We sort parcels on a raised line and still carry them up by hand from the packing floor.
We need an incline belt conveyor of the slider-bed kind, and expect to place 300 a year at our own and partner depots.

1. Parcels: up to 600 x 500 mm and 300 mm high, 25 kg, in single file, 1,800 an hour. Up to 52 kg may lie on any metre, and the belt must restart when full.
2. Loading: by hand from one side, onto a level belt 1,050 to 1,350 mm above the floor, through an opening at least 1.7 m long.
3. Discharge: the existing chute takes parcels at 2,860 mm, within 20 mm. Some chutes are up to 125 mm lower, so the machine must be lowered to suit on site.
4. Floor space: 17.5 m long, 2.1 m wide.
5. Care of goods: no drop over 250 mm inside the machine. Parcels ride up on one another; outside the loading opening none may topple off.
6. Later orders need slopes from 7 to 13 degrees, with as many common pieces as possible.
7. Delivery: sections no longer than 3.4 m and no heavier than 600 kg, joined with hand tools.
8. Supply and place: 460 V three-phase, 20 A; dusty warehouse, 5 to 40 °C, 16 hours a day. The controls hang on a wall 1.5 m from the machine.
9. Safety: no running nip within reach unless a guard is taken off with a tool. Emergency stops at the loading place, drive and discharge, and along the loading side of the incline. A jam at the top must stop the belt, and clearing it must not restart it.
10. A place for our signal lamp, up to 5 kg, at least 900 mm above the belt.
11. Works cost: at most 28,000 dollars, controls included.
12. Maker: a sheet-metal and welding shop with a small machine shop. Its press brake folds up to 3.1 m, and there is no money for press tools or moulds.

**Design reasoning**

**What the parcels ask**

1. **Speed.** At 0.58 m/s, 1,800 parcels an hour lie 0.58 x 3,600 / 1,800 = 1.16 m apart. That leaves 0.56 m behind a 600 mm parcel.
2. **Width.** A 600 x 500 parcel measures 781 across its corners. Between walls 650 apart it would wedge when it turned. I take a 902 belt on a 940 bed.
3. **Pull.** The bed is 15.3 m long and bears 796 kg of goods and about 65 kg of belt. Friction at 0.3 takes 861 x 9.81 x 0.3 = 2.53 kN. Lifting the 600 kg on the slope takes 600 x 9.81 x 0.16 = 0.94 kN. Pulleys and rollers take about 0.18 kN. The total is 3.65 kN, or 2.1 kW at the belt.

**Getting one belt round a hollow bend**

4. **Layout.** One straight slope would put the loaders on an incline. Two conveyors, one level and one inclined, need a second motor, gearbox, inverter and take-up, which add cost. A single belt with a plain bend lifts off its bed: at about 2.5 kN and 4.2 kg/m it lies down only on a radius of 2,500 / 41 = 61 m, and turning 9.2 degrees on that takes 9.8 m. So the belt runs in a Z round two pulleys at a hitch, which holds it down across its full width. The price is a drop of 206, from 1,224 to 1,018.
5. **Slope.** The incline is set at 9.2 degrees. The hitch plates have arc slots about the lower pulley for 6 to 15 degrees, and the legs have matching arcs. The legs, the drip pan's hanger and the hitch's walls and guards are cut for each slope.
6. **The mouth of the hitch.** A folded filler lies within 5 of both belt runs, so that goods and hands are not drawn onto the lower pulley.

**Driving from the middle**

7. **Place.** A 231 drum at the head would hang 61 below the 170 deep end section and put about 150 kg of gearmotor nearly 3 m up. I hang the drive under the foot of the incline, with its axis about 0.92 m above the floor. Head and tail then keep 102 pulleys.
8. **Grip.** The belt wraps the lagged drum by at least 189 degrees wherever the take-up stands. With friction of 0.35 and 2.5 kN on the slack side, it can pull 2.5 x (e^(0.35 x 3.3) - 1) = 5.4 kN.
9. **Gearmotor.** 1,750 rpm through 36.5:1 gives 48 rpm, and 0.58 m/s on the 231 drum. The 5.6 kW motor gives 1,050 N m, or 9.1 kN at the belt. That is two and a half times the running need. The belt slips at 5.4 kN, so only part of the surplus helps a full belt to break away. At that torque the shaft's 50 seat sees 16 x 1,050,000 / (π x 50³) = 43 MPa in torsion. Bending by belt, gearmotor and torque arm, at bearings and keyways, is still to be added. A backstop in the gearbox holds the load.
10. **Take-up.** A pulley slides 483 and takes in nearly twice that, close to 3 % of the 33 m of belt.

**Keeping parcels in**

11. **Walls** stand 610 above the bed. The middle of a parcel riding on another lies 455 above the bed. The lowest wall, on the gearmotor's side of the hitch, is 484. Opposite the loaders it rises to 914, to catch parcels that are pushed across.

**Sections that fit the brake and the lorry**

12. **Beds** are folded pans of 3 mm S235, at most 3,048 long, which suits both the 3.1 m brake and the 3.4 m limit. Goods, bed, walls and belt weigh about 125 kg/m, so the longest span of 3.2 m bends at 1.23 x 3,203² / 8 = 1.58 kN m. The pan alone, with a section modulus of about 35,000 mm³, sees 45 MPa away from its holes.
13. **Bolts at the belt's edges.** The return run travels inside the beds. Carriage bolts turn only smooth domes to it, 11 from its edges.
14. **Supports.** Seven welded ladders stand in boots. Slots slanted opposite ways in leg and boot cross at every height, over 152.

**Stopping it**

15. Four buttons and a pull cord act on a two-channel safety relay. A beam at the head that stays blocked for 8 s of running drops the same relay, which closes again only on Reset; the belt then waits for Start.
16. The panel loses about 250 W, which would overheat a closed box of this size. A filter fan at its full 120 m³/h holds the rise to about 7 K, or 47 °C inside at 40 outside, and its mat holds dust back. The flow through both mats and the inverter's rating at that heat must be confirmed.

**Making**

- Beds, walls, side plates, legs, guards: laser-cut and folded S235, 2 to 6 mm, with reliefs where folds meet. No press tools. Bars and ribs are welded on before powder coating.
- Pulleys: one 102 shell used five times and one 70 snub tube used six times, turned from S355 tube. Locking rings hold the 102 pulleys, so nothing is welded to their C45 shafts.
- Drum: 8 in pipe with welded hubs on taper bushes; its rubber is crowned on the lathe.
- Thick pieces: bearing plates, torque arm and carriages are cut from plate, then tapped or bored. The take-up guides are milled.
- Bought: belt and lacing, gearmotor, bearings, return rollers, electrics, fasteners.

**Assembly**

1. Weld and coat the frames; build the pulleys.
2. Build the drive section: bed, walls, one side plate, snubs and take-up pulley, the other plate, then drum and take-up slides.
3. Build hitch, beds and end sections aside.
4. Join the sections outward from the drive, on their supports; fit splices, braces and the pull cord.
5. Thread and lace the belt, and tension it.
6. Slide the gearbox onto its shaft, pin the torque arm, fit motor and drip pan.
7. Fit stop buttons, guards, sensor and panel; wire them.

**Check against the brief**

1. Parcels: rate met by calculation. Restart: not shown. Running takes 3.65 kN; 5.4 kN of grip frees a full belt up to a bed friction of (5.4 - 1.12) / 8.45 = 0.5. Breakaway is to be tested.
2. Loading: met, belt at 1,224, or 1,072 when fully lowered; opening about 1,900. Parcels are lifted over a sill 32 above the bed.
3. Discharge: met, 2,860 at the head pulley, and 152 of lowering.
4. Space: met, 15.5 x 1.87 m.
5. Drop: met, 206. Toppling: met for one parcel lying flat on another, with 29 to spare at the hitch. The carton drawn is 300 high, the brief's limit; two of 350 would need 46 more wall there. For a tilted parcel it isn't shown; if one topples in trials, that wall must be raised.
6. Slopes: met, 6 to 15 degrees, with the pieces in point 5 cut anew.
7. Sections: length met, 3,048. The drive is the heaviest, an estimated 390 kg without its gearmotor; to be weighed.
8. Supply: met, 12 A in all. Wall: met, with spare field cable coiled for it. Dust, heat and 16-hour duty: to be tested.
9. Nips: guarded; to be tested with a probe. Stops: partly missed. The cord starts only 2 m up the incline and climbs to 2.69 m, and its last 3.7 m lie above 2.1 m; the head's button is on the other side. Before release the cord must be brought within reach from the floor along the whole incline, from the hitch to the head, and be shown to stop the belt from any point along it. Still to be worked out are its line past the guards of hitch and take-up, its carriers on drive and legs, and the place and cable of its switch. The model doesn't have this change yet. Jam stop: to be tested.
10. Lamp: met, by a slotted post on the drive's wall, whose top slot lies 1,055 above the belt. Even pulling sideways there, 5 kg puts only 49 x 450 / 1,960 = 11 MPa on its foot.
11. Cost: not costed; prices and shop hours must be summed against the 28,000 dollars before release. One drive, repeated pulleys and folded sheet serve it.
12. Maker: met, the longest fold is 3,048. Capacity for 300 a year is open until the hours per machine are known.

Weak spots: 500 N at mid-length on top of a hitch wall may move it about 40 and stress it to about 220 MPa, close to yield; this is an estimate to be tested. These walls need a rib at mid-length, like those on the straight walls; it isn't in the model yet. The large motor costs more than steady running needs.

design.py (build123d, millimetres) builds the pieces and their assembly, and ends with product, the parts list, where each made piece names the folder of its shop programs. Its other words: bodies: what moves as one, the first standing still; joins: how the copies of a body hold; joints: a tree, each at 0 in the pose drawn; stops: copies that meet at the end of a range; couples: gears, screws, belts and cables; followers: pushed along until they touch; cables: drawn only; order: each copy with the way it comes from, and how far; show: about six seconds of the product at work; beside: lies by the product; pushed: stays until it is moved on; bends: pressed aside as the other moves; carries: the load of its use; yearly: how many are made in a year; spec: the ratings, loads, sizes and flows of such a product; drives: what moves each axis; tools: tool points with their payload; harnesses: wires and cables with their ends, holds and runs, cut to length. Part 1 of 6:

FILE: design.py
"""Incline slider bed belt conveyor: level entry, four-pulley hitch, centre drive, 37 ft incline."""

import math
from collections import defaultdict
from contextlib import contextmanager

from build123d import *


# Frame pieces are drawn with X across the belt, Y along their section and Z = 0 on the bed's top.
# "Right" is the +X side of a section; "near" is the side that carries the gearmotor.

# Bought hardware
M4, M5, M6, M8, M10, M12, M16 = 4, 5, 6, 8, 10, 12, 16  # tapped holes
CLEAR = {4: 4.5, 5: 5.5, 6: 6.6, 8: 9, 10: 11, 12: 13.5, 16: 17.5}
# DIN 6921 and 6923: pitch, across flats, head height, flange, flange's edge
HEXAGON = {
    5: (0.8, 8, 5.4, 11.8, 1), 6: (1, 10, 6.6, 14.2, 1.1), 8: (1.25, 13, 8.1, 18, 1.2), 10: (1.5, 15, 9.2, 22.3, 1.5),
    12: (1.75, 16, 11.5, 26.6, 1.8), 12.7: (1.954, 19, 11.5, 26.6, 1.8), 16: (2, 21, 14.4, 35, 2.4),
}  # fmt: skip
CUP_HEAD, CUP_NECK = (22.3, 5, 0.8), 3.5  # ISO 8678 M10 carriage bolt: the head's diameter, height and rim; its short square neck
BUTTON_HEAD, BUTTON_KEY = (21, 6.6, 0.8), (8, 4.2)  # ISO 7380 M12: the head's diameter, height and rim; its socket's flats and depth
EYE_NUT, EYE_NUT_COLLAR, EYE_NUT_RISE, EYE_NUT_WIRE = (45, 25), (25, 10), 23, 10.5  # DIN 582 M10: the ring outside and inside, its collar, its middle's height and its thickness
OVAL_L, OVAL_W, OVAL_BOLTS, OVAL_T, OVAL_H, OVAL_HUB, OVAL_RING = 161, 90, 130, 15, 34, 82, (46.1, 1.5, 44.4)  # UCFL207
SQUARE_L, SQUARE_BOLTS, SQUARE_T, SQUARE_H, SQUARE_HUB, SQUARE_RING = 162, 130, 20, 43, 120, (69, 2.8, 58.4)  # UCF211
OVAL_GRUB, SQUARE_GRUB, GRUB_ANGLES = (8, 6, 38.5), (10, 8, 50), (30, 150)  # set screws of the inner rings: thread, length, height
OVAL_CAP, SQUARE_CAP, BEARING_CAP_T, BEARING_CAP_R = (25, 88), (36, 74), 1.5, 7  # end covers: heights of rim and top
BACK_THREAD = 10  # depth of the M4 holes in sensor, reflector, stop stations and keypad
FIT = 0.02  # off a shaft that slides into its bore

# Layout
SLOPE = 9.2
FOOT_HEIGHT = 1067  # bed top where the incline's length is counted from
ENTRY_HEIGHT = 1219
END_L, BED_10_L, BED_9_L, DRIVE_L, ENTRY_L = 610, 3048, 2743, 1524, 2286
PIVOT_BED_S, DRIVE_S = -400, 305  # where each section starts, up the incline
BED_9_S = DRIVE_S + DRIVE_L
BED_10_S = (BED_9_S + BED_9_L, BED_9_S + BED_9_L + BED_10_L)
HEAD_S = BED_10_S[1] + BED_10_L
HITCH_BED_Y, ENTRY_Y = 480, 1400  # where each level section starts, toward the tail
TAIL_Y = ENTRY_Y + ENTRY_L

# Beds
BED_X, BED_D, BED_T, BED_LIP = 470, 89, 3, 45  # half width, depth, sheet, bottom flange
INSIDE_X = BED_X - BED_T
PAN_D = 50  # decks that lie between side plates
NOSE_L, NOSE_X = 65, 460  # deck that runs on toward a pulley
ROWS = (-28, -70)  # bolt rows in the bed's side
SPLICE_BOLTS = (56, 105)  # from a bed's end
SEAT_X, SEAT_Y = 443, 76  # bolts of a head plate in a bottom flange
STIFFENER_W, STIFFENER_H, STIFFENER_L = 60, 20, 900
CABLE_TIE_X, CABLE_TIE_END, CABLE_TIE_PITCH = 431, 152, 200  # holes in the bottom flanges, no further apart than this
BED_10_BOLTS, BED_10_LOW_BOLTS = (305, 610, 1219), (914, BED_10_L / 2)  # pairs, and single ones in the lower row, each from both ends
BED_9_BOLTS, ENTRY_BOLTS = (305, 914), (305, ENTRY_L / 2)
BED_10_ROLLER, BED_9_ROLLER, ENTRY_ROLLER = 800, 760, 610
BED_10_RIB, BED_9_RIB, DRIVE_RIB, ENTRY_RIB = 889, 610, 330, 762

# Walls
WALL_T, WALL_H, TALL_H = 2.5, 610, 914
WALL_X = BED_X + WALL_T
CAP_W, CAP_LIP = 41, 22  # top flange and its lip
CAP_SLOTS, CAP_SLOT_TRAVEL = (40, 152, 267), 25  # in the end sections, from both ends
BAR_T, BAR_X, BAR_EDGE = 5, BED_X + 22, 30  # bolting flanges, their bolts, and the least metal above one
BAR_HOLES = (32, 146, 260, 337, 451, 565)
TALL_HOLES = (*BAR_HOLES, 717, 869)
SPARE_HOLES = TALL_HOLES[1:3] + TALL_HOLES[4::2]  # left free in the level entry, whose joints stand over supports
RIB_W, RIB_Z, RIB_TOE, RIB_SNIPE = 32, -80, (8, 50), 5  # the toe tapers; the snipe clears the bend
LIP_HOLE_Z, LIP_HOLE_PITCH, LIP_END_HOLES = WALL_H - 14, 305, (51, 89)  # for accessories
TAB_SLOT, TAB_SLOT_Y, TAB_SLOT_Z = (62, 5), 495, -10
RAMP_L = 610  # the near entry wall climbs to its full height over this
CHEEK_L, SKIRT_H = 380, 32  # far entry wall ahead of the loading gap, and the sill of the gap
STANCHION_W, STANCHION_D, STANCHION_FOOT, STANCHION_TOE = 89, 290, 95, 45  # at both ends of the cheek: width at bed level, reach below it, foot and toe
STANCHION_BOLTS, STANCHION_SCREW = CHEEK_L - ENTRY_BOLTS[0], (-30, -270)  # from the wall's end
SPLICE_T, SPLICE_L, SPLICE_Z = 5, 300, (-86, -12)

# Belt, pulleys and rollers
BELT_W, BELT_T = 902, 5
BELT_SAG, SAG_R = 10, 15000  # between return rollers
HOOK_L, HOOK_T, HOOK_GAP, LOOP_PITCH, LOOPS = 16, 1, 4, 26, 34  # the lacing
LACING_L, LACING_PIN_D = LOOPS * LOOP_PITCH, 2.9
COVER_RUBBER, SKIVE_L = 2, 32  # the ribbed cover, which alone is skived off the two-ply carcass at each end
PARCEL, PARCEL_S = (500, 600, 300), 8150
FACE_L = 914
PULLEY_R, PULLEY_WALL, CROWN, CROWN_L = 50.8, 6.35, 0.8, 150
LOCK_D, LOCK_L, LOCK_SCREWS, LOCK_HEAD = 60, 28, 8, (10, 6, 5)  # locking ring 35 x 60; its M6 heads: diameter, height, key
DISC_T, DISC_INSET = LOCK_L, 5
DISC_R, DISC_Z = 45, FACE_L / 2 - DISC_INSET - DISC_T
LEAD_IN, VENT_D = 1.5, 4  # of shafts, discs and hubs; a welded drum breathes through its ends
JOURNAL_D, SHAFT_L, TAKE_UP_SHAFT_L = 35, 1052, 1076  # for UCFL207 units
SHAFT_HOLE, SHAFT_SLOT = 50, 44  # where they pass a plate
LOCK_HOLE = LOCK_D + 4  # a hitch pulley's rings are undone and drawn through the plate, then its shaft
DISC_D, DISC_BORE = 2 * DISC_R - 0.05, LOCK_D
SNUB_R, SNUB_WALL, SNUB_SHAFT_D = 35, 5, 32
SNUB_BEARING, RING_EDGE, SNAP_RING = (25, 62, 17), 1, (67.7, 1.7, 5)  # 6305-2RS NR; its snap ring's diameter, thickness, and seat from the outer face
SNUB_FLOAT = 0.25  # of an inner ring, to its shoulder and to its circlip
SNUB_SEAT_Z = FACE_L / 2 + SNAP_RING[2] - SNUB_BEARING[2]
SNUB_SCREW, SNUB_TAP, SNUB_DRILL = 12, 24, (10.2, 30)  # M12 in each end of the shaft
CIRCLIP_T, CIRCLIP_GROOVE = 1.2, (23.9, 1.3)  # DIN 471
CIRCLIP_Z = SNUB_SEAT_Z + SNUB_BEARING[2] + SNUB_FLOAT
ROLLER_R, ROLLER_WALL, ROLLER_Z = 25, 1.5, -58
ROLLER_SHAFT_D, ROLLER_TAP, ROLLER_BEARING = 12, (8, 16), (36, 20)  # M8
TRACKING = 12  # travel of a roller's end or an end pulley's bearing in its slots
ROLLER_BRACKET_L, ROLLER_BRACKET_Z, ROLLER_BRACKET_LIP = 89, (-22, 18), 20
NIP_GAP, NIP_FLANGE, NIP_Z, NIP_EAR = 4, 25, (-16, 19), 20  # guards ahead of the return rollers, about their axis

# End sections
END_T, END_D, END_FLANGE_X, FLANGE_X = 5, 170, 530, 420
END_PULLEY, END_SNUB = (515, -PULLEY_R), (330, -105)
END_DECK_L, END_TOP_L, END_FACE_D, END_CORNER = 425, 460, 150, 20
END_SLOT_X, END_SLOT_Z, END_SLOT_PITCH, END_SLOTS, END_SLOT_TRAVEL = 502, -14, 24.5, 6, 6
END_SEATS = (155, 450)  # head plate under the head section, under the tail section
END_DECK_BOLTS = ((40, ROWS[0]), (220, ROWS[0]))
END_SPLICE_BOLTS = ((22, -140), (55, -140))
END_SPLICE_Y, END_SPLICE_D = (-246, -130, 2, 75), 160  # its tip, shoulder, throat and heel
END_WALL_BOLTS, END_WALL_X = (70, 420), 494
END_GUARD_SCREW, TIE_SCREW_X = 25, 300  # floor guards are screwed to flanges and ties
END_GUARD_Y, END_GUARD_Z = (-280, -30, 3, 536, 566), (-60, -109)  # its bends; its lip, 10 under the belt, and its tongue
EAR_EDGE, TONGUE_EDGE = 15, 12  # round those screws
GROMMET, GROMMET_D = (240, -90), 16
TIE_W, TIE_T, END_TIE_L, END_TIE_Y = 38, 5, 924, 586
TIE_HOLES_X, TIE_HOLE_Z, TIE_SLOTS_X, TIE_SLOT_Z, TIE_SLOT_TRAVEL = (203, 356), 23, (-57, 0, 57), 25, 8
JACK_Y, JACK_RISE, JACK_LUG = 400, 10.5, (24, 12, 30)
JACK_L, JACK_NUT = 60, (10, 16, 5)
JACK_SLOTS = (END_PULLEY[0] - 4, END_PULLEY[1])  # middle of a bearing's travel; the belt holds it back against its jack
FILLER_Z, FILLER_W = -30, 35  # behind the tail pulley
EYE, EYE_D = (310, 34), 32  # the sensor's beam
SENSOR, REFLECTOR, SENSOR_SOCKET = (25, 75, 42), (38, 75, 56), (12, 11, 12)  # M12 socket: thread, length, height
COIL, COIL_X, COIL_R, COIL_PITCH, COIL_TURNS = (286, -50), 541, 78, 6, 4  # the sensor's spare cable
EYE_BRACKET_X, EYE_BRACKET_Y, EYE_BRACKET_W, EYE_BRACKET_H, EYE_SCREWS = 537, 300, 102, 98, 52
EYE_BOLTS = (EYE_BRACKET_Y - 30, EYE_BRACKET_Y + 30)
EYE_TOE_X, EYE_SLOT_Z, EYE_SLOT_TRAVEL, EYE_TIE_Z = 478, 48, 40, 91

# Centre drive
PLATE_T, PLATE_R, PLATE_TOP = 6, 8, -5
PLATE_X = WALL_X + PLATE_T
DRIVE_D, DRIVE_ENDS, DRIVE_TONGUES = 410, (40, 1425), (-190, DRIVE_L + 240)
TONGUE_TAPER, TONGUE_TIP = 110, 8
DRIVE_BOLTS = [(y, ROWS[0]) for y in (102, 762, 1422)]
DRIVE_PULLEY, DRIVE_SNUBS = (225, -230), ((1310, -110), (1130, -300))
DRUM_R, DRUM_WALL, LAGGING_T = 109.5, 8, 6
LAGGING_R = DRUM_R + LAGGING_T
DRUM_CROWN, DRUM_CROWN_L = 1.2, 228  # off the radius at each end, which centres the belt
DRIVE_SNUB_SLANT = 30  # the lower snub steers the belt onto the drum, in slots that lie square to its load
BOND = 0.02  # cement under the lagging
DRIVE_SHAFT_D, GEAR_SEAT_D, DRIVE_SHAFT_ENDS = 55, 50, (-561, 950)
BUSH_D, BUSH_L, BUSH_TAPER, BUSH_CIRCLE, BUSH_SCREW = 85.7, 44.5, 4, 82.6, (12.7, 25)  # taper bush 2517
BUSH_PITCH, BUSH_SLIT = 2.117, 1.5  # 1/2 BSW
KEY_W, KEY_H, KEY_L, KEY_DEPTH, HUB_KEY_DEPTH = 16, 10, 63, 6, 4.3  # DIN 6885
HUB_R, HUB_Z = DRUM_R - DRUM_WALL + 1, FACE_L / 2 - 7  # the bush's large end lies at HUB_Z
HUB_WEB, HUB_BOSS_R, HUB_RIM_R, HUB_VENT = (HUB_Z - 32, HUB_Z - 12), 65, HUB_R - 0.05, 82
BUSH_SMALL_R = BUSH_D / 2 - BUSH_L * math.tan(math.radians(BUSH_TAPER))
KEY_Z, BUSH_TURN = HUB_Z - BUSH_L / 2, -130  # the first grub screw, from the keyway
JACKING_D, HUB_RUN_OUT = 13, 3
BEARING_PLATE, BEARING_PLATE_T, BEARING_PLATE_BOLTS, BEARING_PLATE_HOLE, DRUM_HOLE = 270, 20, 220, 70, 240
DRIVE_SEATS, DRIVE_TIES = (200, 1250), (59, 1400)
DRIVE_GUARD_Y, DRIVE_GUARD_FOOT, DRIVE_GUARD_SCREWS = (80, 1385), -392, (-180, -360)
DRIVE_SHOE = 85  # the end guard's lip follows the belt, so that its mouth is 160 from the snub's nip
DRIVE_SLING_HOLES = ((-160, -45), (DRIVE_L + 146, -52))  # in the tongues
SIGHT_W, WINDOW_X, WINDOW_H = 6, range(90, 391, 12), 90  # slots that no finger passes
HANDLE_Z, HANDLE_L, HANDLE_W, HANDLE_T, HANDLE_BOW = -295, 144, 30, 3, (88, 32)
TAKE_UP, TAKE_UP_TRAVEL = (750, -160), 483
CARRIAGE_Y, CARRIAGE_H, CARRIAGE_T = (-90, 135), 110, 12
TAKE_UP_MIN = DRIVE_PULLEY[0] + BEARING_PLATE / 2 - CARRIAGE_Y[0]
ANCHOR_Y = TAKE_UP_MIN + TAKE_UP_TRAVEL + CARRIAGE_Y[1]
ANCHOR, PULL_LUG = (52, 15, 70), (36, 20, 40)  # lugs of the take-up rod: out, along, high
ROD_D, ROD_L, ROD_PITCH, ROD_X = 16, 590, 2, PLATE_X + CARRIAGE_T + 19
ROD_NUT, ROD_JAM_NUT, ROD_WASHER = (ROD_D, 24, 14.8), (ROD_D, 24, 8), (30, 17, 3)
GUIDE_Y, GUIDE_L, GUIDE_BOLT_Z, GUIDE_BOLTS = 709, 600, 69, (-270, 0, 270)
GUIDE_T, GUIDE_UNDER = 20, CARRIAGE_T + 1
GUIDE_LIP, GUIDE_WAY, GUIDE_BACK = CARRIAGE_H / 2 - 8, CARRIAGE_H / 2 + 0.25, GUIDE_BOLT_Z + 13  # from the carriage's middle
TAKE_UP_GUARD, TAKE_UP_GUARD_SCREWS = (180, 694, 78), (500, 206)
ROD_NOTCH, SIGHTS_X, SIGHTS_Y, SIGHT_L = (17, 48), (-22, 22), range(-240, 241, 80), 40
GUARD_T, GUARD_LIP, GUARD_HOLE = 2, 25, 15
FLOOR_X, FLOOR_LIP, FLOOR_LIP_END, FLOOR_TONGUE_X = FLANGE_X - 4, 20, 35, 406  # floor guards lie between the bottom flanges
FLOOR_HOLE = 6.6  # wide for their M5 screws, as they span a bolted frame
SIDE_PLAY = 0.5  # at each end of what slides in across the frame, for coat and brake; its screws take this up
GUARD_X, NIP_X, HITCH_FILLER_X = WALL_X - SIDE_PLAY, INSIDE_X - SIDE_PLAY, BED_X - SIDE_PLAY
ROLLER_END = NIP_X - GUARD_T - SIDE_PLAY / 2  # a nip guard's ear lies between shaft and bed
TAB_X, TAB_T, TAB_RISE = FLOOR_X + 2, 5, 10  # tabs on the side plates close the corners beside a floor guard's lip
PIVOT_GUARD_S, PIVOT_GUARD_TOP, PIVOT_GUARD_D = (5, 376), -96, 54  # under the return run between drive and hitch, wherever the take-up stands
PIVOT_GUARD_SCREWS = ((24, -128), (360, -128))

# Gearmotor, about the drive pulley's axis
GEAR_X, GEAR_W, GEAR_RATIO = 660, 240, 36.5
GEAR_OUTLINE = ((-132, -190), (150, -190), (190, -150), (190, 90), (90, 125), (-70, 125), (-132, 60))
GEAR_BOSS, GEAR_CAP, GEAR_CAP_AT, GEAR_RIBS = (200, 15), (84, 6), (95, -125), (-60, 0)  # diameter, and how far the next face lies in
GEAR_FOOT, GEAR_FOOT_W, GEAR_FEET, GEAR_FOOT_HOLES = (-160, 180, -212, -184), 50, 182, (-145, 165)
GEAR_LID, GEAR_LID_Z, BREATHER_Y, OIL_PLUGS = (-80, 80, -55, 80), 132, 10, (-150, -20)
ADAPTER_Y, ADAPTER_D = (180, 208), (226, 150)
HOLLOW_D, INPUT_D, ADAPTER_T = 70, 50, 16
HOLLOW_X = GEAR_X - 5  # the hollow shaft stops on this shoulder
COVER_T, COVER_L, COVER_CIRCLE = 3, 112, 130
MOTOR_Z, MOTOR_Y, MOTOR_L, MOTOR_R, COWL_R = -30, 370, 380, 104, 118
C_FACE_D, C_PILOT_D, C_CIRCLE, MOTOR_SHAFT_D = 228, 215.9, 184.15, 34.9  # NEMA 213TC
MOTOR_RPM, MOTOR_WATTS = 1750, 5600
TERMINAL_BOX, TERMINAL_BOX_Y = (116, 116, 62), 200
MOTOR_X = GEAR_X + GEAR_W / 2
MOTOR_FACE, MOTOR_BOLT = MOTOR_Y - 5, (12.7, 31.75)  # 1/2-13 x 1 1/4
MOTOR_GLAND = (TERMINAL_BOX[0] / 2 + 24, MOTOR_R + TERMINAL_BOX[2] / 2, TERMINAL_BOX_Y)
COWL_L, FIN_START, FINS, GRILLE_RINGS = 115, 45, 32, range(90, 30, -12)
MOTOR_EYE, MOTOR_EYE_AT = (40, 20, 12), (MOTOR_R + 26, 100)  # lifting lug: outside, hole, thickness
ARM_T, ARM_EYE, ARM_CIRCLE, ARM_LOBE = 12, (295, -105), 165, (125, 70)
ARM_BUSH_D, ARM_BUSH_L = 44, 28
ARM_X = GEAR_X - ARM_T
ARM_BUSH_X = ARM_X + (ARM_T - ARM_BUSH_L) / 2
ARM_BORE, ARM_HOLE, ARM_R = ARM_BUSH_D - 0.06, 90, 35
ARM_OUTLINE = ((-102, -102), (325, -150), (340, -90), (140, 122), (-102, 102))
ARM_TOOLING = ((-75, 0), (225, -85))  # holes that clamp it for boring and hang it for coating
SHAFT_GUARD_WALL, SHAFT_GUARD_X = 3, PLATE_X + BEARING_PLATE_T + SQUARE_H + 1.5
KEY_HOLE_X = PLATE_X + BEARING_PLATE_T + SQUARE_GRUB[2]  # over the drive bearing's set screws
TORQUE_T, TORQUE_R, TORQUE_H, TORQUE_HAT = 8, 18, 110, (44, 85, 150)  # half widths of the bracket's crown, root and feet
TORQUE_BOLTS = [(ARM_EYE[0] + y, ARM_EYE[1] + z) for y in (-128, 128) for z in (-36, 36)]
PAN_X, PAN_Y, PAN_Z, PAN = -710, -590, 550, (370, 800, 30)
HANGER_W, HANGER_T, HANGER_R, HANGER_EAR, HANGER_KNEE, HANGER_FOOT, PAN_GAP = 80, 8, 12, (20, -80), 110, 340, 9
HANGER_SCREWS = (0, 45)  # plumb under the arm's lobe
HANGER_HOLES = [(ARM_LOBE[0] - drop * math.sin(math.radians(SLOPE)), ARM_LOBE[1] - drop * math.cos(math.radians(SLOPE))) for drop in HANGER_SCREWS]

# Hitch, in the machine's own y and z
HITCH_Y, HITCH_Z = (-60, 1900), (900, ENTRY_HEIGHT + PLATE_TOP)
UPPER_PULLEY = (390, ENTRY_HEIGHT - PULLEY_R)
LOWER_PULLEY_S, LOW_SNUB_SN = -470, (-620, 5)
HIGH_SNUB = (800, ENTRY_HEIGHT - 110)
CLAMP_BOLTS, SLOPE_RANGE = ((-60, -50), (-260, -50)), (6, 15)
HITCH_BED_BOLTS = (80, ENTRY_Y - HITCH_BED_Y - STANCHION_BOLTS)
HITCH_TOE_S, HITCH_NOTCH, PIVOT_PLATE_S = -310, 20, (-290, 280)
SLING_HOLES, SLING_D = ((100, 1175), (1600, 1080)), 22  # for hoist rings
HITCH_SEAT, HITCH_TIES, HITCH_FLOOR_SCREWS = 1400, (-35, 1150), (180, 780)
HITCH_GUARD, HITCH_GUARD_AT, HITCH_GUARD_SCREWS = (200, 680, 135), (340, 1015), (706, 164)
HITCH_GUARD_NOTCH = (96, 9)  # over the pivot plate
HITCH_FLOOR_Y, HITCH_FLOOR_LIP = (-10, 930), 40
HITCH_FILLER_S, HITCH_FILLER_H = -370, 92  # under the upper pulley, within 5 of both runs of the belt
HITCH_FILLER_SCREW_S, HITCH_FILLER_SCREWS = -268, 46

# Supports
LEG_W, LEG_FLANGE, LEG_T = 102, 45, 4
LEG_X = WALL_X - LEG_T
LEG_TOP, LEG_CLAMP = 128, 105  # above the pivot bolt
HEAD_PLATE_W, HEAD_PLATE_H, HEAD_PLATE_ARC, HEAD_PIVOT, SEAT_TOE = 203, 168, 32, 150, 428
RUNG_W, RUNG_H, RUNG_T = 86, 38, 3
# The lowest rung over the floor, their pitch and their number
RUNGS = {"head": (820, 514, 4), "upper": (455, 495, 4), "middle": (445, 394, 4), "drive": (445, 394, 2), "short": (455, 0, 1), "hitch": (445, 381, 2), "tail": (320, 655, 2)}
LEG_TIES_X, LEG_TIES_Z = (430, 440, 450), (660, 120)  # holes for cable ties
BOOT_H, BOOT_FACE = 483, LEG_W / 2 + LEG_T + 0.5
SLOT_PITCH, SLOT_END, SLOTS, SLOT_TRAVEL, SLOT_SLANT = 64, 44, 5, 46, 45
HEIGHT_TRAVEL, SHORT_SLOTS = 152, 3  # all legs go down so far; under the drive, short boots then clear head plates and stop station
SHORT_BOOT_H = BOOT_H - (SLOTS - SHORT_SLOTS) * SLOT_PITCH
FOOT_L, FOOT_W, FOOT_T, FOOT_X, ANCHORS, ANCHOR_HOLE = 216, 64, 6, 450, 165, 14
HEAD_LEG_L, UPPER_LEG_L, MIDDLE_LEG_L, DRIVE_LEG_L, SHORT_LEG_L, TAIL_LEG_L = 2311, 1880, 1397, 584, 432, 737
BRACE_L, BRACE_W, BRACE_T = 1219, 38, 3
BRACE_SLOTS, BRACE_PITCH, BRACE_TRAVEL = 8, 38.1, 6  # a row at each end
BRACE_END, BRACE_GAUGE, BRACKET_CORNER = 15, 22, 35  # slots from its end and from its heel
BRACE_TOP = BRACE_END + BRACE_PITCH  # bolted by the second slot from the top and the fourth from the foot
BRACE_SPAN = BRACE_L - BRACE_TOP - BRACE_END - 3 * BRACE_PITCH
BRACE_Z, BED_10_BRACE, BED_9_BRACE, BRACKET_BOLTS = -135, BED_10_L - BED_10_ROLLER, 1719, (-38, 38)  # the head's brackets straddle a roller
POST_X, POST_TOP, POST_W, POST_ARMS = 740, 880, 102, (565, 337)
POST_ARM_X, POST_ARM_L, POST_BOLT_X = 476, 335, POST_X + POST_W / 2
POST_FOOT, POST_FOOT_T, POST_ANCHORS = (130, 180), 8, (90, 130)  # the post stands on the floor
STRUT_Y, STRUT_Z, STRUT_W, STRUT_PITCH, STRUT_SLOT = 800, 1110, 41, 50, 16

# Control panel, lying on its back. On a wall its -X end is the roof: hinges at the left, glands and fan below, air outlet high at the right.
PANEL, PANEL_AT, PANEL_T, PANEL_RIM = (508, 406, 305), (-696, -2437), 2, 30
OPENING = (PANEL[0] - 2 * PANEL_RIM, PANEL[1] - 2 * PANEL_RIM)
DOOR, DOOR_GAP = (484, 382, 16), 2
HINGE_D, HINGE_L, HINGE_PIN, HINGE_X = 12, 60, 6, 180
PIN_TIGHT, PIN_FREE = HINGE_PIN - 0.03, HINGE_PIN + 0.2
KNUCKLE_L = HINGE_L / 2 - 0.2
PANEL_LIP, LIP_R, LIP_SEAM, SEAL_T, SEAL_W = 12, 8, 0.2, 6, 12  # the lip presses 2 into the seal
PANEL_FOOT, PANEL_FEET = (32, 36), (544, 306)
LATCH_AT, ISOLATOR_AT, KEYPAD_AT = (0, 150), (120, -35), (196, 50)
BUTTONS = {"Start": (-20, -20), "Halt": (35, -20), "Reset": (7.5, 35)}
KEYPAD, CONTACT = (72, 190, 32), (30, 40, 50)
SWITCH_BAR, SWITCH_HUB, SWITCH_FORK = 6, (12, 15), (18, 28, 12)  # the isolator's square shaft; its hub; the handle's fork: diameter, reach, slot
KEYPAD_SCREWS, KEYPAD_SOCKET, DISPLAY = 160, 6, (-24, 24, 25, 70)
KEYS_X, KEYS_Y, KEYS_D = (-18, 0, 18), (-60, -35, -10), 12
BUTTON_HOLE, LATCH_HOLE, CLINCH_HOLE = 22.4, 19.3, 6
BUTTON_NOTCH, LATCH_FLATS = (3.2, 24.1), 16.3  # IEC 60947-5-1 key notch, and the latch's double-D hole
LATCH_GRIP, CAM_T = DOOR[2] + DOOR_GAP + PANEL_T, 3.5
FAN_CUT, FAN_AT, OUTLET_AT = 177, (-40, 195), (-130, 150)
GRILLE, FILTER_D, FAN_D, LOUVRE_PITCH, LOUVRES, FAN_RINGS = (204, 204, 14), 24, 55, 12, 13, range(75, 30, -10)
# The chassis is laid out as it hangs, x to the right and y up.
CHASSIS, CHASSIS_T, CHASSIS_Z, CHASSIS_STUDS, BOSS_D = (332, 434), 4, 15, (302, 404), 14
INVERTER, INVERTER_AT, INVERTER_HOLES, INVERTER_EARS = (150, 232, 232), (88, 76), (130, 220), 12.5
INVERTER_POWER_Z, INVERTER_CONTROL_Z, INVERTER_SOCKET_Z = 95, 150, 200
INVERTER_X = {"inputs": 35, "earth": 54, "line": 92, "load": 138}  # its terminals
RAILS = {"DIN rail": ((-43, -ISOLATOR_AT[0]), 244), "Short DIN rail": ((-62, 57), 140)}  # middle and length
DUCT_W, DUCT_H, DUCT_T, DUCT_X, DUCTS_Y = 30, 80, 1.5, -150, (-45, 157)
DUCT_SCREW, RAIL_SCREW = 30, 10  # from each end
DOOR_EARTH, BOX_EARTH, CHASSIS_EARTH = (185, -125), (-155, 125), (-105, -205)
TIE_MOUNT, STUD_L, LUG_T = (25, 25, 7), 16, 0.8
TERMINAL_Z, POLE_Z, COIL_Z = 27, 38, 60  # wire entries over the chassis plate
CHASSIS_FACE = CHASSIS_Z + CHASSIS_T
GLAND_SIZES = {"Supply gland": (25, 15), "Motor gland": (20, 10.1), "Signal gland": (12, 5.2)}  # thread, cable
# Each gland's kind, place across the panel's floor and height over the chassis
GLAND_KINDS = {
    "sensor": ("Signal gland", -155, TERMINAL_Z), "stop": ("Signal gland", -112, TERMINAL_Z),
    "supply": ("Supply gland", -40, TERMINAL_Z + 5), "motor": ("Motor gland", INVERTER_X["load"], INVERTER_POWER_Z),
}  # fmt: skip

# Emergency stops
STOP_Z, STOP_BOX, STOP_SCREWS, STOP_GLAND = 560, (68, 68, 53), 54, (16, 16)
STOP_COLLAR, STOP_STEM_D, STOP_HEAD, STOP_TRAVEL = (29.5, 11), 18, (40, 20, 39), 5
LOADING_STOP, LOADING_GLANDS = (1850, 1040), (13, -13)  # on the far hitch plate, under the loading gap
MOTOR_STOP = (980, LOADING_STOP[1])  # on the near hitch plate, in sight of gearmotor and take-up
HEAD_STOP_Z = 760  # outside the near head leg; above 600 also with the legs lowered
CORD_X, CORD_D, CORD_ANCHOR = 499, 3, HEAD_S - SPLICE_BOLTS[1]  # the pull cord along the incline's far side
CORD_EYES = (BED_9_S + BED_9_BOLTS[0], *[s + BED_10_BOLTS[0] for s in BED_10_S])
CORD_SWITCH, CORD_SWITCH_Y, CORD_SWITCH_SCREWS, CORD_GLANDS = (40, 100, 42), 1210, 80, (-30, 0, 30)  # on the far drive plate
CORD_PLUNGER, CORD_RING, CORD_BRIDGE_Z = (10, 30, 75), (12, 6), -230  # the ring's inside and wire
CORD_SET, CORD_TRIP, CORD_TRAVEL = 100, 30, 3  # N that hold the plunger in mid-stroke; N more or less that trip it, so far either way
TURNBUCKLE, TURNBUCKLE_WINDOW, TURNBUCKLE_NUT = (19, 110, 12), (9, 86), (10, 5)  # DIN 1480 M6
TURNBUCKLE_L, TURNBUCKLE_TAKE, TURNBUCKLE_HOOK, HOOK_WRAP = 210, 50, (10, 5), 235  # inside its hooks, and what is left to take up
THIMBLE, THIMBLE_L, ROPE_GRIP, ROPE_GRIP_NUTS = (11, 4), 24, (14, 35, 7), (7, 4, 16)  # the duplex grip's nuts: flats, height, pitch
SPRING_D, SPRING_WIRE, SPRING_COILS, SPRING_FREE = 20, 2.5, 30, 112  # the cord's end spring, measured inside its hooks
SPRING_WRAPS = (255, 312)  # degrees of its loops, whose gaps just pass eye nut and thimble
SPRING_RATE, SPRING_INITIAL = 2.5, 25  # N/mm, and the N that are wound into it: the cord may grow or shrink by 15 before the switch trips
SPRING_L = SPRING_FREE + (CORD_SET - SPRING_INITIAL) / SPRING_RATE
BRIDGE_W = 10  # between the two holes of a cable tie
HITCH_BRIDGES, HITCH_CABLE_TIES = [(y, 980) for y in (1690, 1560, 1430)], range(1250, 0, -190)
LOADING_BRIDGES, MOTOR_STOP_BRIDGES = [(y, 1020) for y in (1690, 1560)], [(y, 980) for y in (1280, 1120)]
HEAD_LINK_BRIDGES = [(y, -195) for y in (1310, 1380)]
BRACE_TIES, HEAD_LEG_TIES = range(60, 900, 200), range(2050, 900, -190)
DRIVE_BRIDGES = [(y, -380) for y in (80, 390, 700, 1010)]
RUNG_TIES_X, TIE_EDGE = (300, 0, -300), 9  # a tie goes through a hole and round the edge

INCLINE = Pos(0, 0, FOOT_HEIGHT) * Rot(-SLOPE, 0, 0) * Rot(0, 0, 180)
LEVEL = Pos(0, 0, ENTRY_HEIGHT)
UP = (Align.CENTER, Align.CENTER, Align.MIN)


def on_incline(s, n):
    """The machine's y and z of a point s up the incline and n above its bed."""
    point = (INCLINE * Pos(0, s, n)).position
    return point.Y, point.Z


LOWER_PULLEY = on_incline(LOWER_PULLEY_S, PULLEY_R + BELT_T)
LOW_SNUB = on_incline(*LOW_SNUB_SN)
HITCH_WALL_H = round(on_incline(DRIVE_S, WALL_H)[1]) - ENTRY_HEIGHT - 15


# ---------------------------------------------------------------- sketches


def folded(points, t, r=None):
    """Section of a sheet with one face on the line through points and its metal to the left; r is the inner radius."""
    r = r or t
    line = [Vector(*p) for p in points]
    ways = [(b - a).normalized() for a, b in zip(line, line[1:])]
    lefts = [Vector(-w.Y, w.X) for w in ways]
    other = [p + (a + b) * (t / (1 + a.dot(b))) for p, a, b in zip(line, [lefts[0], *lefts], [*lefts, lefts[-1]])]
    with BuildSketch() as section:
        Polygon(*line, *other[::-1], align=None)
        for k in range(1, len(line) - 1):
            turns_left = ways[k - 1].cross(ways[k]).Z > 0
            for corner, radius in ((line[k], r + t * turns_left), (other[k], r + t * (not turns_left))):
                fillet(section.vertices().sort_by_distance(corner)[0], radius)
    return section.sketch


def outline(*points, r=0):
    """A polygon that faces +Z, with corners of radius r."""
    area = sum(a[0] * b[1] - b[0] * a[1] for a, b in zip(points, (*points[1:], points[0])))
    with BuildSketch() as shape:
        Polygon(*(points if area > 0 else points[::-1]), align=None)
        if r:
            fillet(shape.vertices(), r)
    return shape.sketch


def oblong(u0, u1, v0, v1, r=0):
    return outline((u0, v0), (u1, v0), (u1, v1), (u0, v1), r=r)


def holes(points, d, travel=0, angle=0):
    """Round holes, or slots in which a bolt has that travel."""
    with BuildSketch() as pattern:
        with Locations(*points):
            if travel:
                SlotCenterToCenter(travel, d, rotation=angle)
            else:
                Circle(d / 2)
    return pattern.sketch


def square_holes(points, angle=0):
    """For the necks of carriage bolts."""
    with BuildSketch() as pattern:
        with Locations(*points):
            RectangleRounded(CLEAR[10], CLEAR[10], 1, rotation=angle)
    return pattern.sketch


def arc_slot(centre, radius, start, sweep, d):
    with BuildSketch() as slot:
        with BuildLine(mode=Mode.PRIVATE):
            path = CenterArc(centre, radius, start, sweep)
        SlotArc(path, d)
    return slot.sketch


def side(x):
    """The upright plane along the belt at x; its sketches are in y and z."""
    return Plane.YZ.offset(x)


def across(y):
    """The upright plane across the belt at y; its sketches are in x and z, and it faces -Y."""
    return Plane.XZ.offset(-y)


def flat(z):
    return Plane.XY.offset(z)


def from_ends(length, distances):
    return sorted({y for d in distances for y in (d, length - d)})


def evenly(first, last, gaps):
    return [first + (last - first) * k / gaps for k in range(gaps + 1)]


def pairs(places):
    return [(y, z) for y in places for z in ROWS]


def grid(centre, du, dv):
    return [(centre[0] + u, centre[1] + v) for u in sorted({-du / 2, du / 2}) for v in sorted({-dv / 2, dv / 2})]


def ring(d, count, start=45):
    return [(d / 2 * math.cos(a), d / 2 * math.sin(a)) for a in (math.radians(start + 360 * k / count) for k in range(count))]


def mirrored(part):
    with BuildPart() as other_hand:
        add(part)
        mirror(about=Plane.YZ, mode=Mode.REPLACE)
    return other_hand.part


# ---------------------------------------------------------------- beds


def bed(length, bolts, roller=0, seats=(), depth=BED_D, half=BED_X, nose=None, ties=False, square=True):
    """A folded slider pan; it has bottom flanges if something is bolted under it."""
    lip = [(half - BED_LIP, -depth)] if seats else []
    right = [*lip, (half, -depth), (half, 0)]
    with BuildPart() as pan:
        extrude(across(0) * folded([*right, *[(-x, z) for x, z in right[::-1]]], BED_T), -length)
        if nose:
            extrude(flat(0) * oblong(-NOSE_X, NOSE_X, *nose), -BED_T)
        extrude(side(0) * (square_holes(bolts) if square else holes(bolts, CLEAR[10])), half, both=True, mode=Mode.SUBTRACT)
        if roller:
            extrude(side(0) * roller_slots(length, roller), half, both=True, mode=Mode.SUBTRACT)
        if seats:
            extrude(flat(-depth) * holes([(x, y) for x in (-SEAT_X, SEAT_X) for y in seats], CLEAR[10]), BED_T, mode=Mode.SUBTRACT)
        if ties:
            extrude(flat(-depth) * holes([(x, y) for x in (-CABLE_TIE_X, CABLE_TIE_X) for y in cable_ties(length)], CLEAR[5]), BED_T, mode=Mode.SUBTRACT)
    return pan.part


def cable_ties(length):
    return evenly(CABLE_TIE_END, length - CABLE_TIE_END, math.ceil((length - 2 * CABLE_TIE_END) / CABLE_TIE_PITCH))


def roller_slots(length, roller):
    return holes([(y, ROLLER_Z) for y in from_ends(length, [roller])], CLEAR[8], TRACKING)


BED_10_WALL_BOLTS = [*pairs(from_ends(BED_10_L, BED_10_BOLTS)), *[(y, ROWS[1]) for y in from_ends(BED_10_L, BED_10_LOW_BOLTS)]]
BED_9_WALL_BOLTS = pairs(from_ends(BED_9_L, BED_9_BOLTS))
ENTRY_WALL_BOLTS = pairs(from_ends(ENTRY_L, ENTRY_BOLTS))
SKIRT_BOLTS = [(ENTRY_L / 2, ROWS[0])]  # the low sill is also clamped under hitch plate, roller brackets and splice plate
PIVOT_BOLTS = pairs(DRIVE_S - d for d in SPLICE_BOLTS)


def with_splices(length, bolts):
    return [*bolts, *pairs(from_ends(length, SPLICE_BOLTS))]


def make_bed_10_ft():
    seats = [*from_ends(BED_10_L, [SEAT_Y]), *[BED_10_BRACE + y for y in BRACKET_BOLTS]]
    return bed(BED_10_L, with_splices(BED_10_L, BED_10_WALL_BOLTS), BED_10_ROLLER, seats, ties=True)


def make_bed_9_ft():
    seats = [*from_ends(BED_9_L, [SEAT_Y]), *[BED_9_BRACE + y for y in BRACKET_BOLTS]]
    return bed(BED_9_L, with_splices(BED_9_L, BED_9_WALL_BOLTS), BED_9_ROLLER, seats, ties=True)


def make_entry_bed():
    return bed(ENTRY_L, with_splices(ENTRY_L, ENTRY_WALL_BOLTS), ENTRY_ROLLER, from_ends(ENTRY_L, [SEAT_Y]))


def make_drive_bed():
    return bed(DRIVE_L, DRIVE_BOLTS, depth=PAN_D)


def make_pivot_bed():
    return bed(DRIVE_S - PIVOT_BED_S, [(s - PIVOT_BED_S, n) for s, n in (*PIVOT_BOLTS, *CLAMP_BOLTS)])


def make_hitch_bed():
    return bed(ENTRY_Y - HITCH_BED_Y, pairs(HITCH_BED_BOLTS), nose=(-NOSE_L, 0))


def make_end_deck():
    return bed(END_DECK_L, END_DECK_BOLTS, depth=PAN_D, half=WALL_X - END_T, nose=(END_DECK_L, END_TOP_L), square=False)


def channel(width, height, t, length):
    """A channel along X, its web's outer face on Z = 0 and its flanges hanging down."""
    with BuildPart() as part:
        extrude(side(0) * folded([(width / 2, -height), (width / 2, 0), (-width / 2, 0), (-width / 2, -height)], t), length / 2, both=True)
    return part.part


def make_stiffener():
    return channel(STIFFENER_W, STIFFENER_H, BED_T, STIFFENER_L)


def make_splice_plate():
    with BuildPart() as plate:
        extrude(side(0) * oblong(-SPLICE_L / 2, SPLICE_L / 2, *SPLICE_Z, r=6), SPLICE_T / 2, both=True)
        extrude(side(0) * holes(pairs(from_ends(0, SPLICE_BOLTS[1:])), CLEAR[10]), SPLICE_T, both=True, mode=Mode.SUBTRACT)
    return plate.part


def make_end_splice_plate():
    (low, high), (tip, shoulder, throat, heel) = SPLICE_Z, END_SPLICE_Y
    shape = outline((tip, low), (throat, low), (throat, -END_SPLICE_D), (heel, -END_SPLICE_D), (heel, high), (shoulder, high), r=3)
    bolts = [*pairs(-d for d in SPLICE_BOLTS), END_DECK_BOLTS[0], *END_SPLICE_BOLTS]
    with BuildPart() as plate:
        extrude(side(0) * shape, SPLICE_T / 2, both=True)
        extrude(side(0) * holes(bolts, CLEAR[10]), SPLICE_T, both=True, mode=Mode.SUBTRACT)
    return plate.part


def make_roller_bracket():
    """Covers the tracking slot; it is knocked along by its lip to steer the return run."""
    low, top = ROLLER_BRACKET_Z
    with BuildPart() as bracket:
        extrude(across(0) * folded([(ROLLER_BRACKET_LIP, top), (0, top), (0, low)], BED_T), ROLLER_BRACKET_L / 2, both=True)
        extrude(side(0) * holes([(0, 0)], CLEAR[8]), BED_T, mode=Mode.SUBTRACT)
    return bracket.part


# ---------------------------------------------------------------- walls


def wall(top, bottom, bolts=()):
    """A right-hand wall sheet: top is the line of its flange toward +Y, bottom the rest of its outline back again."""
    corners = [Vector(0, *p) for p in top]
    cap = folded([(BED_X + CAP_W, -CAP_LIP), (BED_X + CAP_W, 0), (BED_X, 0), (BED_X, -CAP_LIP)], WALL_T)
    with BuildPart() as sheet:
        extrude(side(BED_X) * outline(*[(y, z - 3 * WALL_T) for y, z in top], *bottom), WALL_T)
        for a, b in zip(corners, corners[1:]):
            way = (b - a).normalized()
            relief = math.ceil(CAP_LIP * abs(way.Z / way.Y)) + 4 * (abs(way.Z) > 1e-6)  # a sloping flange stops short of its neighbours
            extrude(Plane(a + way * relief, x_dir=(1, 0, 0), z_dir=-way) * cap, 2 * relief - (b - a).length)
        if bolts:
            extrude(side(BED_X) * square_holes(bolts), WALL_T, mode=Mode.SUBTRACT)
    return sheet.part


def straight_wall(length, bolts, roller=0, depth=BED_D):
    y0, y1 = BAR_T, length - BAR_T
    places = [*from_ends(length, LIP_END_HOLES), *evenly(0, length, round(length / LIP_HOLE_PITCH))[1:-1]]
    with BuildPart() as sheet:
        add(wall([(y0, WALL_H), (y1, WALL_H)], [(y1, -depth), (y0, -depth)], bolts))
        extrude(side(BED_X + CAP_W) * holes([(y, LIP_HOLE_Z) for y in places], CLEAR[6]), -WALL_T, mode=Mode.SUBTRACT)
        if roller:
            extrude(side(BED_X) * roller_slots(length, roller), WALL_T, mode=Mode.SUBTRACT)
            tabs = [(y, TAB_SLOT_Z) for y in (TAB_SLOT_Y, length / 2, length - TAB_SLOT_Y)]
            extrude(side(BED_X) * holes(tabs, TAB_SLOT[1], TAB_SLOT[0]), WALL_T, mode=Mode.SUBTRACT)
    return sheet.part


def make_wall_10_ft():
    return straight_wall(BED_10_L, with_splices(BED_10_L, BED_10_WALL_BOLTS), BED_10_ROLLER)


def make_wall_9_ft():
    return straight_wall(BED_9_L, with_splices(BED_9_L, BED_9_WALL_BOLTS), BED_9_ROLLER)


def make_drive_wall():
    return straight_wall(DRIVE_L, DRIVE_BOLTS, depth=PAN_D)


def make_near_entry_wall():
    y0, y1 = BAR_T, ENTRY_L - BAR_T
    with BuildPart() as sheet:
        add(wall([(y0, HITCH_WALL_H), (RAMP_L, TALL_H), (y1, TALL_H)], [(y1, -BED_D), (y0, -BED_D)], with_splices(ENTRY_L, ENTRY_WALL_BOLTS)))
        extrude(side(BED_X) * roller_slots(ENTRY_L, ENTRY_ROLLER), WALL_T, mode=Mode.SUBTRACT)
        mirror(about=Plane.YZ, mode=Mode.REPLACE)
    return sheet.part


def make_far_entry_wall():
    y0, y1 = BAR_T, CHEEK_L - BAR_T
    return wall([(y0, WALL_H), (y1, WALL_H)], [(y1, -BED_D), (y0, -BED_D)], [p for p in with_splices(ENTRY_L, ENTRY_WALL_BOLTS) if p[0] < y1])


def make_loading_skirt():
    y0, y1 = CHEEK_L, ENTRY_L - BAR_T
    with BuildPart() as sheet:
        add(wall([(y0, SKIRT_H), (y1, SKIRT_H)], [(y1, -BED_D), (y0, -BED_D)], [p for p in with_splices(ENTRY_L, SKIRT_BOLTS) if p[0] > y0]))
        extrude(side(BED_X) * roller_slots(ENTRY_L, ENTRY_ROLLER), WALL_T, mode=Mode.SUBTRACT)
    return sheet.part


HITCH_BOLTS = [(HITCH_BED_Y + y, ENTRY_HEIGHT + z) for y, z in pairs(HITCH_BED_BOLTS)]
HITCH_GUARD_HOLES = grid(HITCH_GUARD_AT, *HITCH_GUARD_SCREWS)
HITCH_FILLER_EYES = grid((HITCH_FILLER_SCREW_S, 0), 0, HITCH_FILLER_SCREWS)
HITCH_FILLER_HOLES = [on_incline(s, PULLEY_R + BELT_T + n) for s, n in HITCH_FILLER_EYES]

def hitch_wall(height):
    """Joins the incline's wall to the entry's; notched round the upper pulley."""
    s, y1 = DRIVE_S - BAR_T, ENTRY_Y - BAR_T
    front, toe = on_incline(s, WALL_H - 3 * WALL_T), on_incline(HITCH_TOE_S, -BED_D)
    skirt, notch = ENTRY_HEIGHT - BED_D, ENTRY_HEIGHT - HITCH_NOTCH
    bottom = [(y1, skirt), (HITCH_BED_Y, skirt), (HITCH_BED_Y, notch), (toe[0], notch), toe, on_incline(s, -BED_D)]
    necks = square_holes([on_incline(*p) for p in (*PIVOT_BOLTS, *CLAMP_BOLTS)], -SLOPE)
    with BuildPart() as sheet:
        add(wall([(front[0], front[1] + 3 * WALL_T), (y1, ENTRY_HEIGHT + height)], bottom, HITCH_BOLTS))
        for cut in (necks, holes([HITCH_GUARD_HOLES[1]], CLEAR[10]), holes(HITCH_FILLER_HOLES, CLEAR[8]), holes(SLING_HOLES[:1], SLING_D + 2)):
            extrude(side(BED_X) * cut, WALL_T, mode=Mode.SUBTRACT)
    return sheet.part


def make_far_hitch_wall():
    return hitch_wall(WALL_H)


def make_near_hitch_wall():
    return mirrored(hitch_wall(HITCH_WALL_H))


def end_section_wall(height, eye=False):
    """Stands on the side plate's top flange."""
    out = BED_X + CAP_W
    with BuildPart() as sheet:
        extrude(across(BAR_T) * folded([(out, height - CAP_LIP), (out, height), (BED_X, height), (BED_X, 0), (out, 0)], WALL_T), 2 * BAR_T - END_L)
        extrude(flat(0) * holes([(END_WALL_X, y) for y in (*END_WALL_BOLTS, *EYE_BOLTS)], CLEAR[8]), WALL_T, mode=Mode.SUBTRACT)
        slots = [(BED_X + CAP_W / 2, y) for y in from_ends(END_L, CAP_SLOTS)]
        extrude(flat(height) * holes(slots, CLEAR[8], CAP_SLOT_TRAVEL, 90), -WALL_T, mode=Mode.SUBTRACT)
        if eye:
            extrude(side(BED_X) * holes([EYE], EYE_D), WALL_T, mode=Mode.SUBTRACT)
    return sheet.part


def make_near_head_wall():
    return end_section_wall(WALL_H, eye=True)


def make_far_head_wall():
    return mirrored(end_section_wall(WALL_H, eye=True))


def make_near_tail_wall():
    return mirrored(end_section_wall(TALL_H))


def make_far_tail_wall():
    return end_section_wall(WALL_H)


BACK_WALL_BOLTS = [*[(-BAR_X, z) for z in (TALL_HOLES[0], TALL_HOLES[4], TALL_HOLES[7])], *[(BAR_X, z) for z in (BAR_HOLES[0], BAR_HOLES[3], BAR_HOLES[5])]]


def make_back_wall():
    with BuildPart() as sheet:
        extrude(side(0) * folded([(CAP_W, TALL_H - CAP_LIP), (CAP_W, TALL_H), (0, TALL_H), (0, -END_FACE_D)], WALL_T), BED_X + CAP_W, both=True)
        extrude(across(0) * holes(BACK_WALL_BOLTS, CLEAR[8]), -WALL_T, mode=Mode.SUBTRACT)
    return sheet.part


def make_tail_filler():
    """An angle on the back wall that keeps small goods from falling behind the pulley."""
    with BuildPart() as filler:
        extrude(side(0) * folded([(0, FILLER_Z - FILLER_W), (0, FILLER_Z), (-FILLER_W, FILLER_Z)], BED_T), BELT_W / 2, both=True)
    return filler.part


def bar_holes(height):
    return [z for z in TALL_HOLES if z < height - BAR_EDGE]


def wall_bar(height):
    """The bolting flange that is welded on a wall's end."""
    with BuildPart() as bar:
        extrude(across(0) * oblong(BED_X, BED_X + CAP_W, 0, height), BAR_T / 2, both=True)
        fillet(bar.edges().filter_by(Axis.Y).group_by(Axis.Z)[-1], 2 * WALL_T)
        extrude(across(0) * holes([(BAR_X, z) for z in bar_holes(height)], CLEAR[8]), BAR_T, both=True, mode=Mode.SUBTRACT)
    return bar.part


def make_wall_bar():
    return wall_bar(WALL_H)


def make_tall_wall_bar():
    return wall_bar(TALL_H)


def make_low_wall_bar():
    return wall_bar(HITCH_WALL_H)


STANCHION_X = PLATE_X + SIDE_PLAY


def make_wall_stanchion():
    """A wall's end bar that widens to bed level and runs on down the hitch plate, to which its folded foot is bolted."""
    bend, out, low = 2 * BAR_T, BED_X + STANCHION_W, -STANCHION_D
    root = STANCHION_X + bend
    web = outline((root, 0), (BED_X, 0), (BED_X, WALL_H), (BED_X + CAP_W, WALL_H), (out, 0), (out, -BED_D), (STANCHION_X + STANCHION_TOE, low), (root, low))
    foot = outline((-bend, -bend), (-STANCHION_FOOT, -bend), (-STANCHION_FOOT, -BED_D), (-STANCHION_TOE, low), (-bend, low))
    with BuildPart() as stanchion:
        extrude(across(0) * web, BAR_T)
        corners = stanchion.edges().filter_by(Axis.Y).group_by(Axis.Z)
        fillet([*corners[-1], corners[0].sort_by(Axis.X)[-1]], 2 * WALL_T)
        extrude(flat(low) * folded([(root + bend, 0), (STANCHION_X, 0), (STANCHION_X, -2 * bend)], BAR_T), STANCHION_D - bend)
        extrude(side(STANCHION_X) * foot, BAR_T)
        extrude(across(0) * holes([(root, -BAR_T)], bend), BAR_T, mode=Mode.SUBTRACT)  # bend relief
        extrude(across(0) * holes([(BAR_X, z) for z in BAR_HOLES], CLEAR[8]), BAR_T, mode=Mode.SUBTRACT)
        extrude(side(STANCHION_X) * holes(pairs([-STANCHION_BOLTS]), CLEAR[10]), BAR_T, mode=Mode.SUBTRACT)
        extrude(side(STANCHION_X) * holes([STANCHION_SCREW], CLEAR[8]), BAR_T, mode=Mode.SUBTRACT)
    return stanchion.part


def rib(low, height):
    top, out, (toe, taper) = height - WALL_T, WALL_X + RIB_W, RIB_TOE
    shape = outline((WALL_X, low), (WALL_X + toe, low), (out, low + taper), (out, top), (WALL_X + RIB_SNIPE, top), (WALL_X, top - RIB_SNIPE))
    with BuildPart() as bar:
        extrude(across(0) * shape, BAR_T / 2, both=True)
    return bar.part


def make_wall_rib():
    return rib(RIB_Z, WALL_H)


def make_drive_wall_rib():
    return rib(0, WALL_H)


def make_tall_wall_rib():
    return rib(RIB_Z, TALL_H)


def make_chute_post():
    """Steadies the free edge of the loading gap."""
    low, slots = POST_FOOT_T - ENTRY_HEIGHT, [(POST_BOLT_X, z - HEIGHT_TRAVEL / 2) for z in POST_ARMS]
    with BuildPart() as post:
        extrude(flat(low) * folded([(POST_X, LEG_FLANGE), (POST_X, 0), (POST_X + POST_W, 0), (POST_X + POST_W, LEG_FLANGE)], RUNG_T), POST_TOP - low)
        extrude(across(0) * holes(slots, CLEAR[8], HEIGHT_TRAVEL, 90), -RUNG_T, mode=Mode.SUBTRACT)
    return post.part


def make_post_foot():
    with BuildPart() as foot:
        with BuildSketch():
            RectangleRounded(*POST_FOOT, 6)
            with GridLocations(*POST_ANCHORS, 2, 2):
                Circle(ANCHOR_HOLE / 2, mode=Mode.SUBTRACT)
        extrude(amount=POST_FOOT_T)
    return foot.part


def make_post_arm():
    with BuildPart() as arm:
        extrude(side(POST_ARM_X) * folded([(0, BRACE_GAUGE - BRACE_W), (0, BRACE_GAUGE), (-BRACE_W, BRACE_GAUGE)], BRACE_T), POST_ARM_L)
        extrude(across(0) * holes([(POST_BOLT_X, 0)], CLEAR[8]), BRACE_T, mode=Mode.SUBTRACT)
    return arm.part


def make_panel_strut():
    """Slotted channel that stands on the far drive wall; its outer flange runs on down the wall's lip."""
    half = STRUT_W / 2
    with BuildPart() as strut:
        extrude(flat(0) * folded([(half, -half), (half, half), (-half, half), (-half, -half)], WALL_T), STRUT_Z - WALL_H)
        extrude(side(-half) * oblong(-half, half - 3 * WALL_T, -CAP_LIP, 0), WALL_T)
        extrude(across(half) * holes([(0, z) for z in range(STRUT_PITCH, STRUT_Z - WALL_H, STRUT_PITCH)], CLEAR[10], STRUT_SLOT, 90), WALL_T, mode=Mode.SUBTRACT)
    return strut.part


# ---------------------------------------------------------------- side plates


def seat_holes(places, ties=()):
    return holes([(SEAT_X, y) for y in (*[p + d for p in places for d in (-SEAT_Y, SEAT_Y)], *ties)], CLEAR[10])
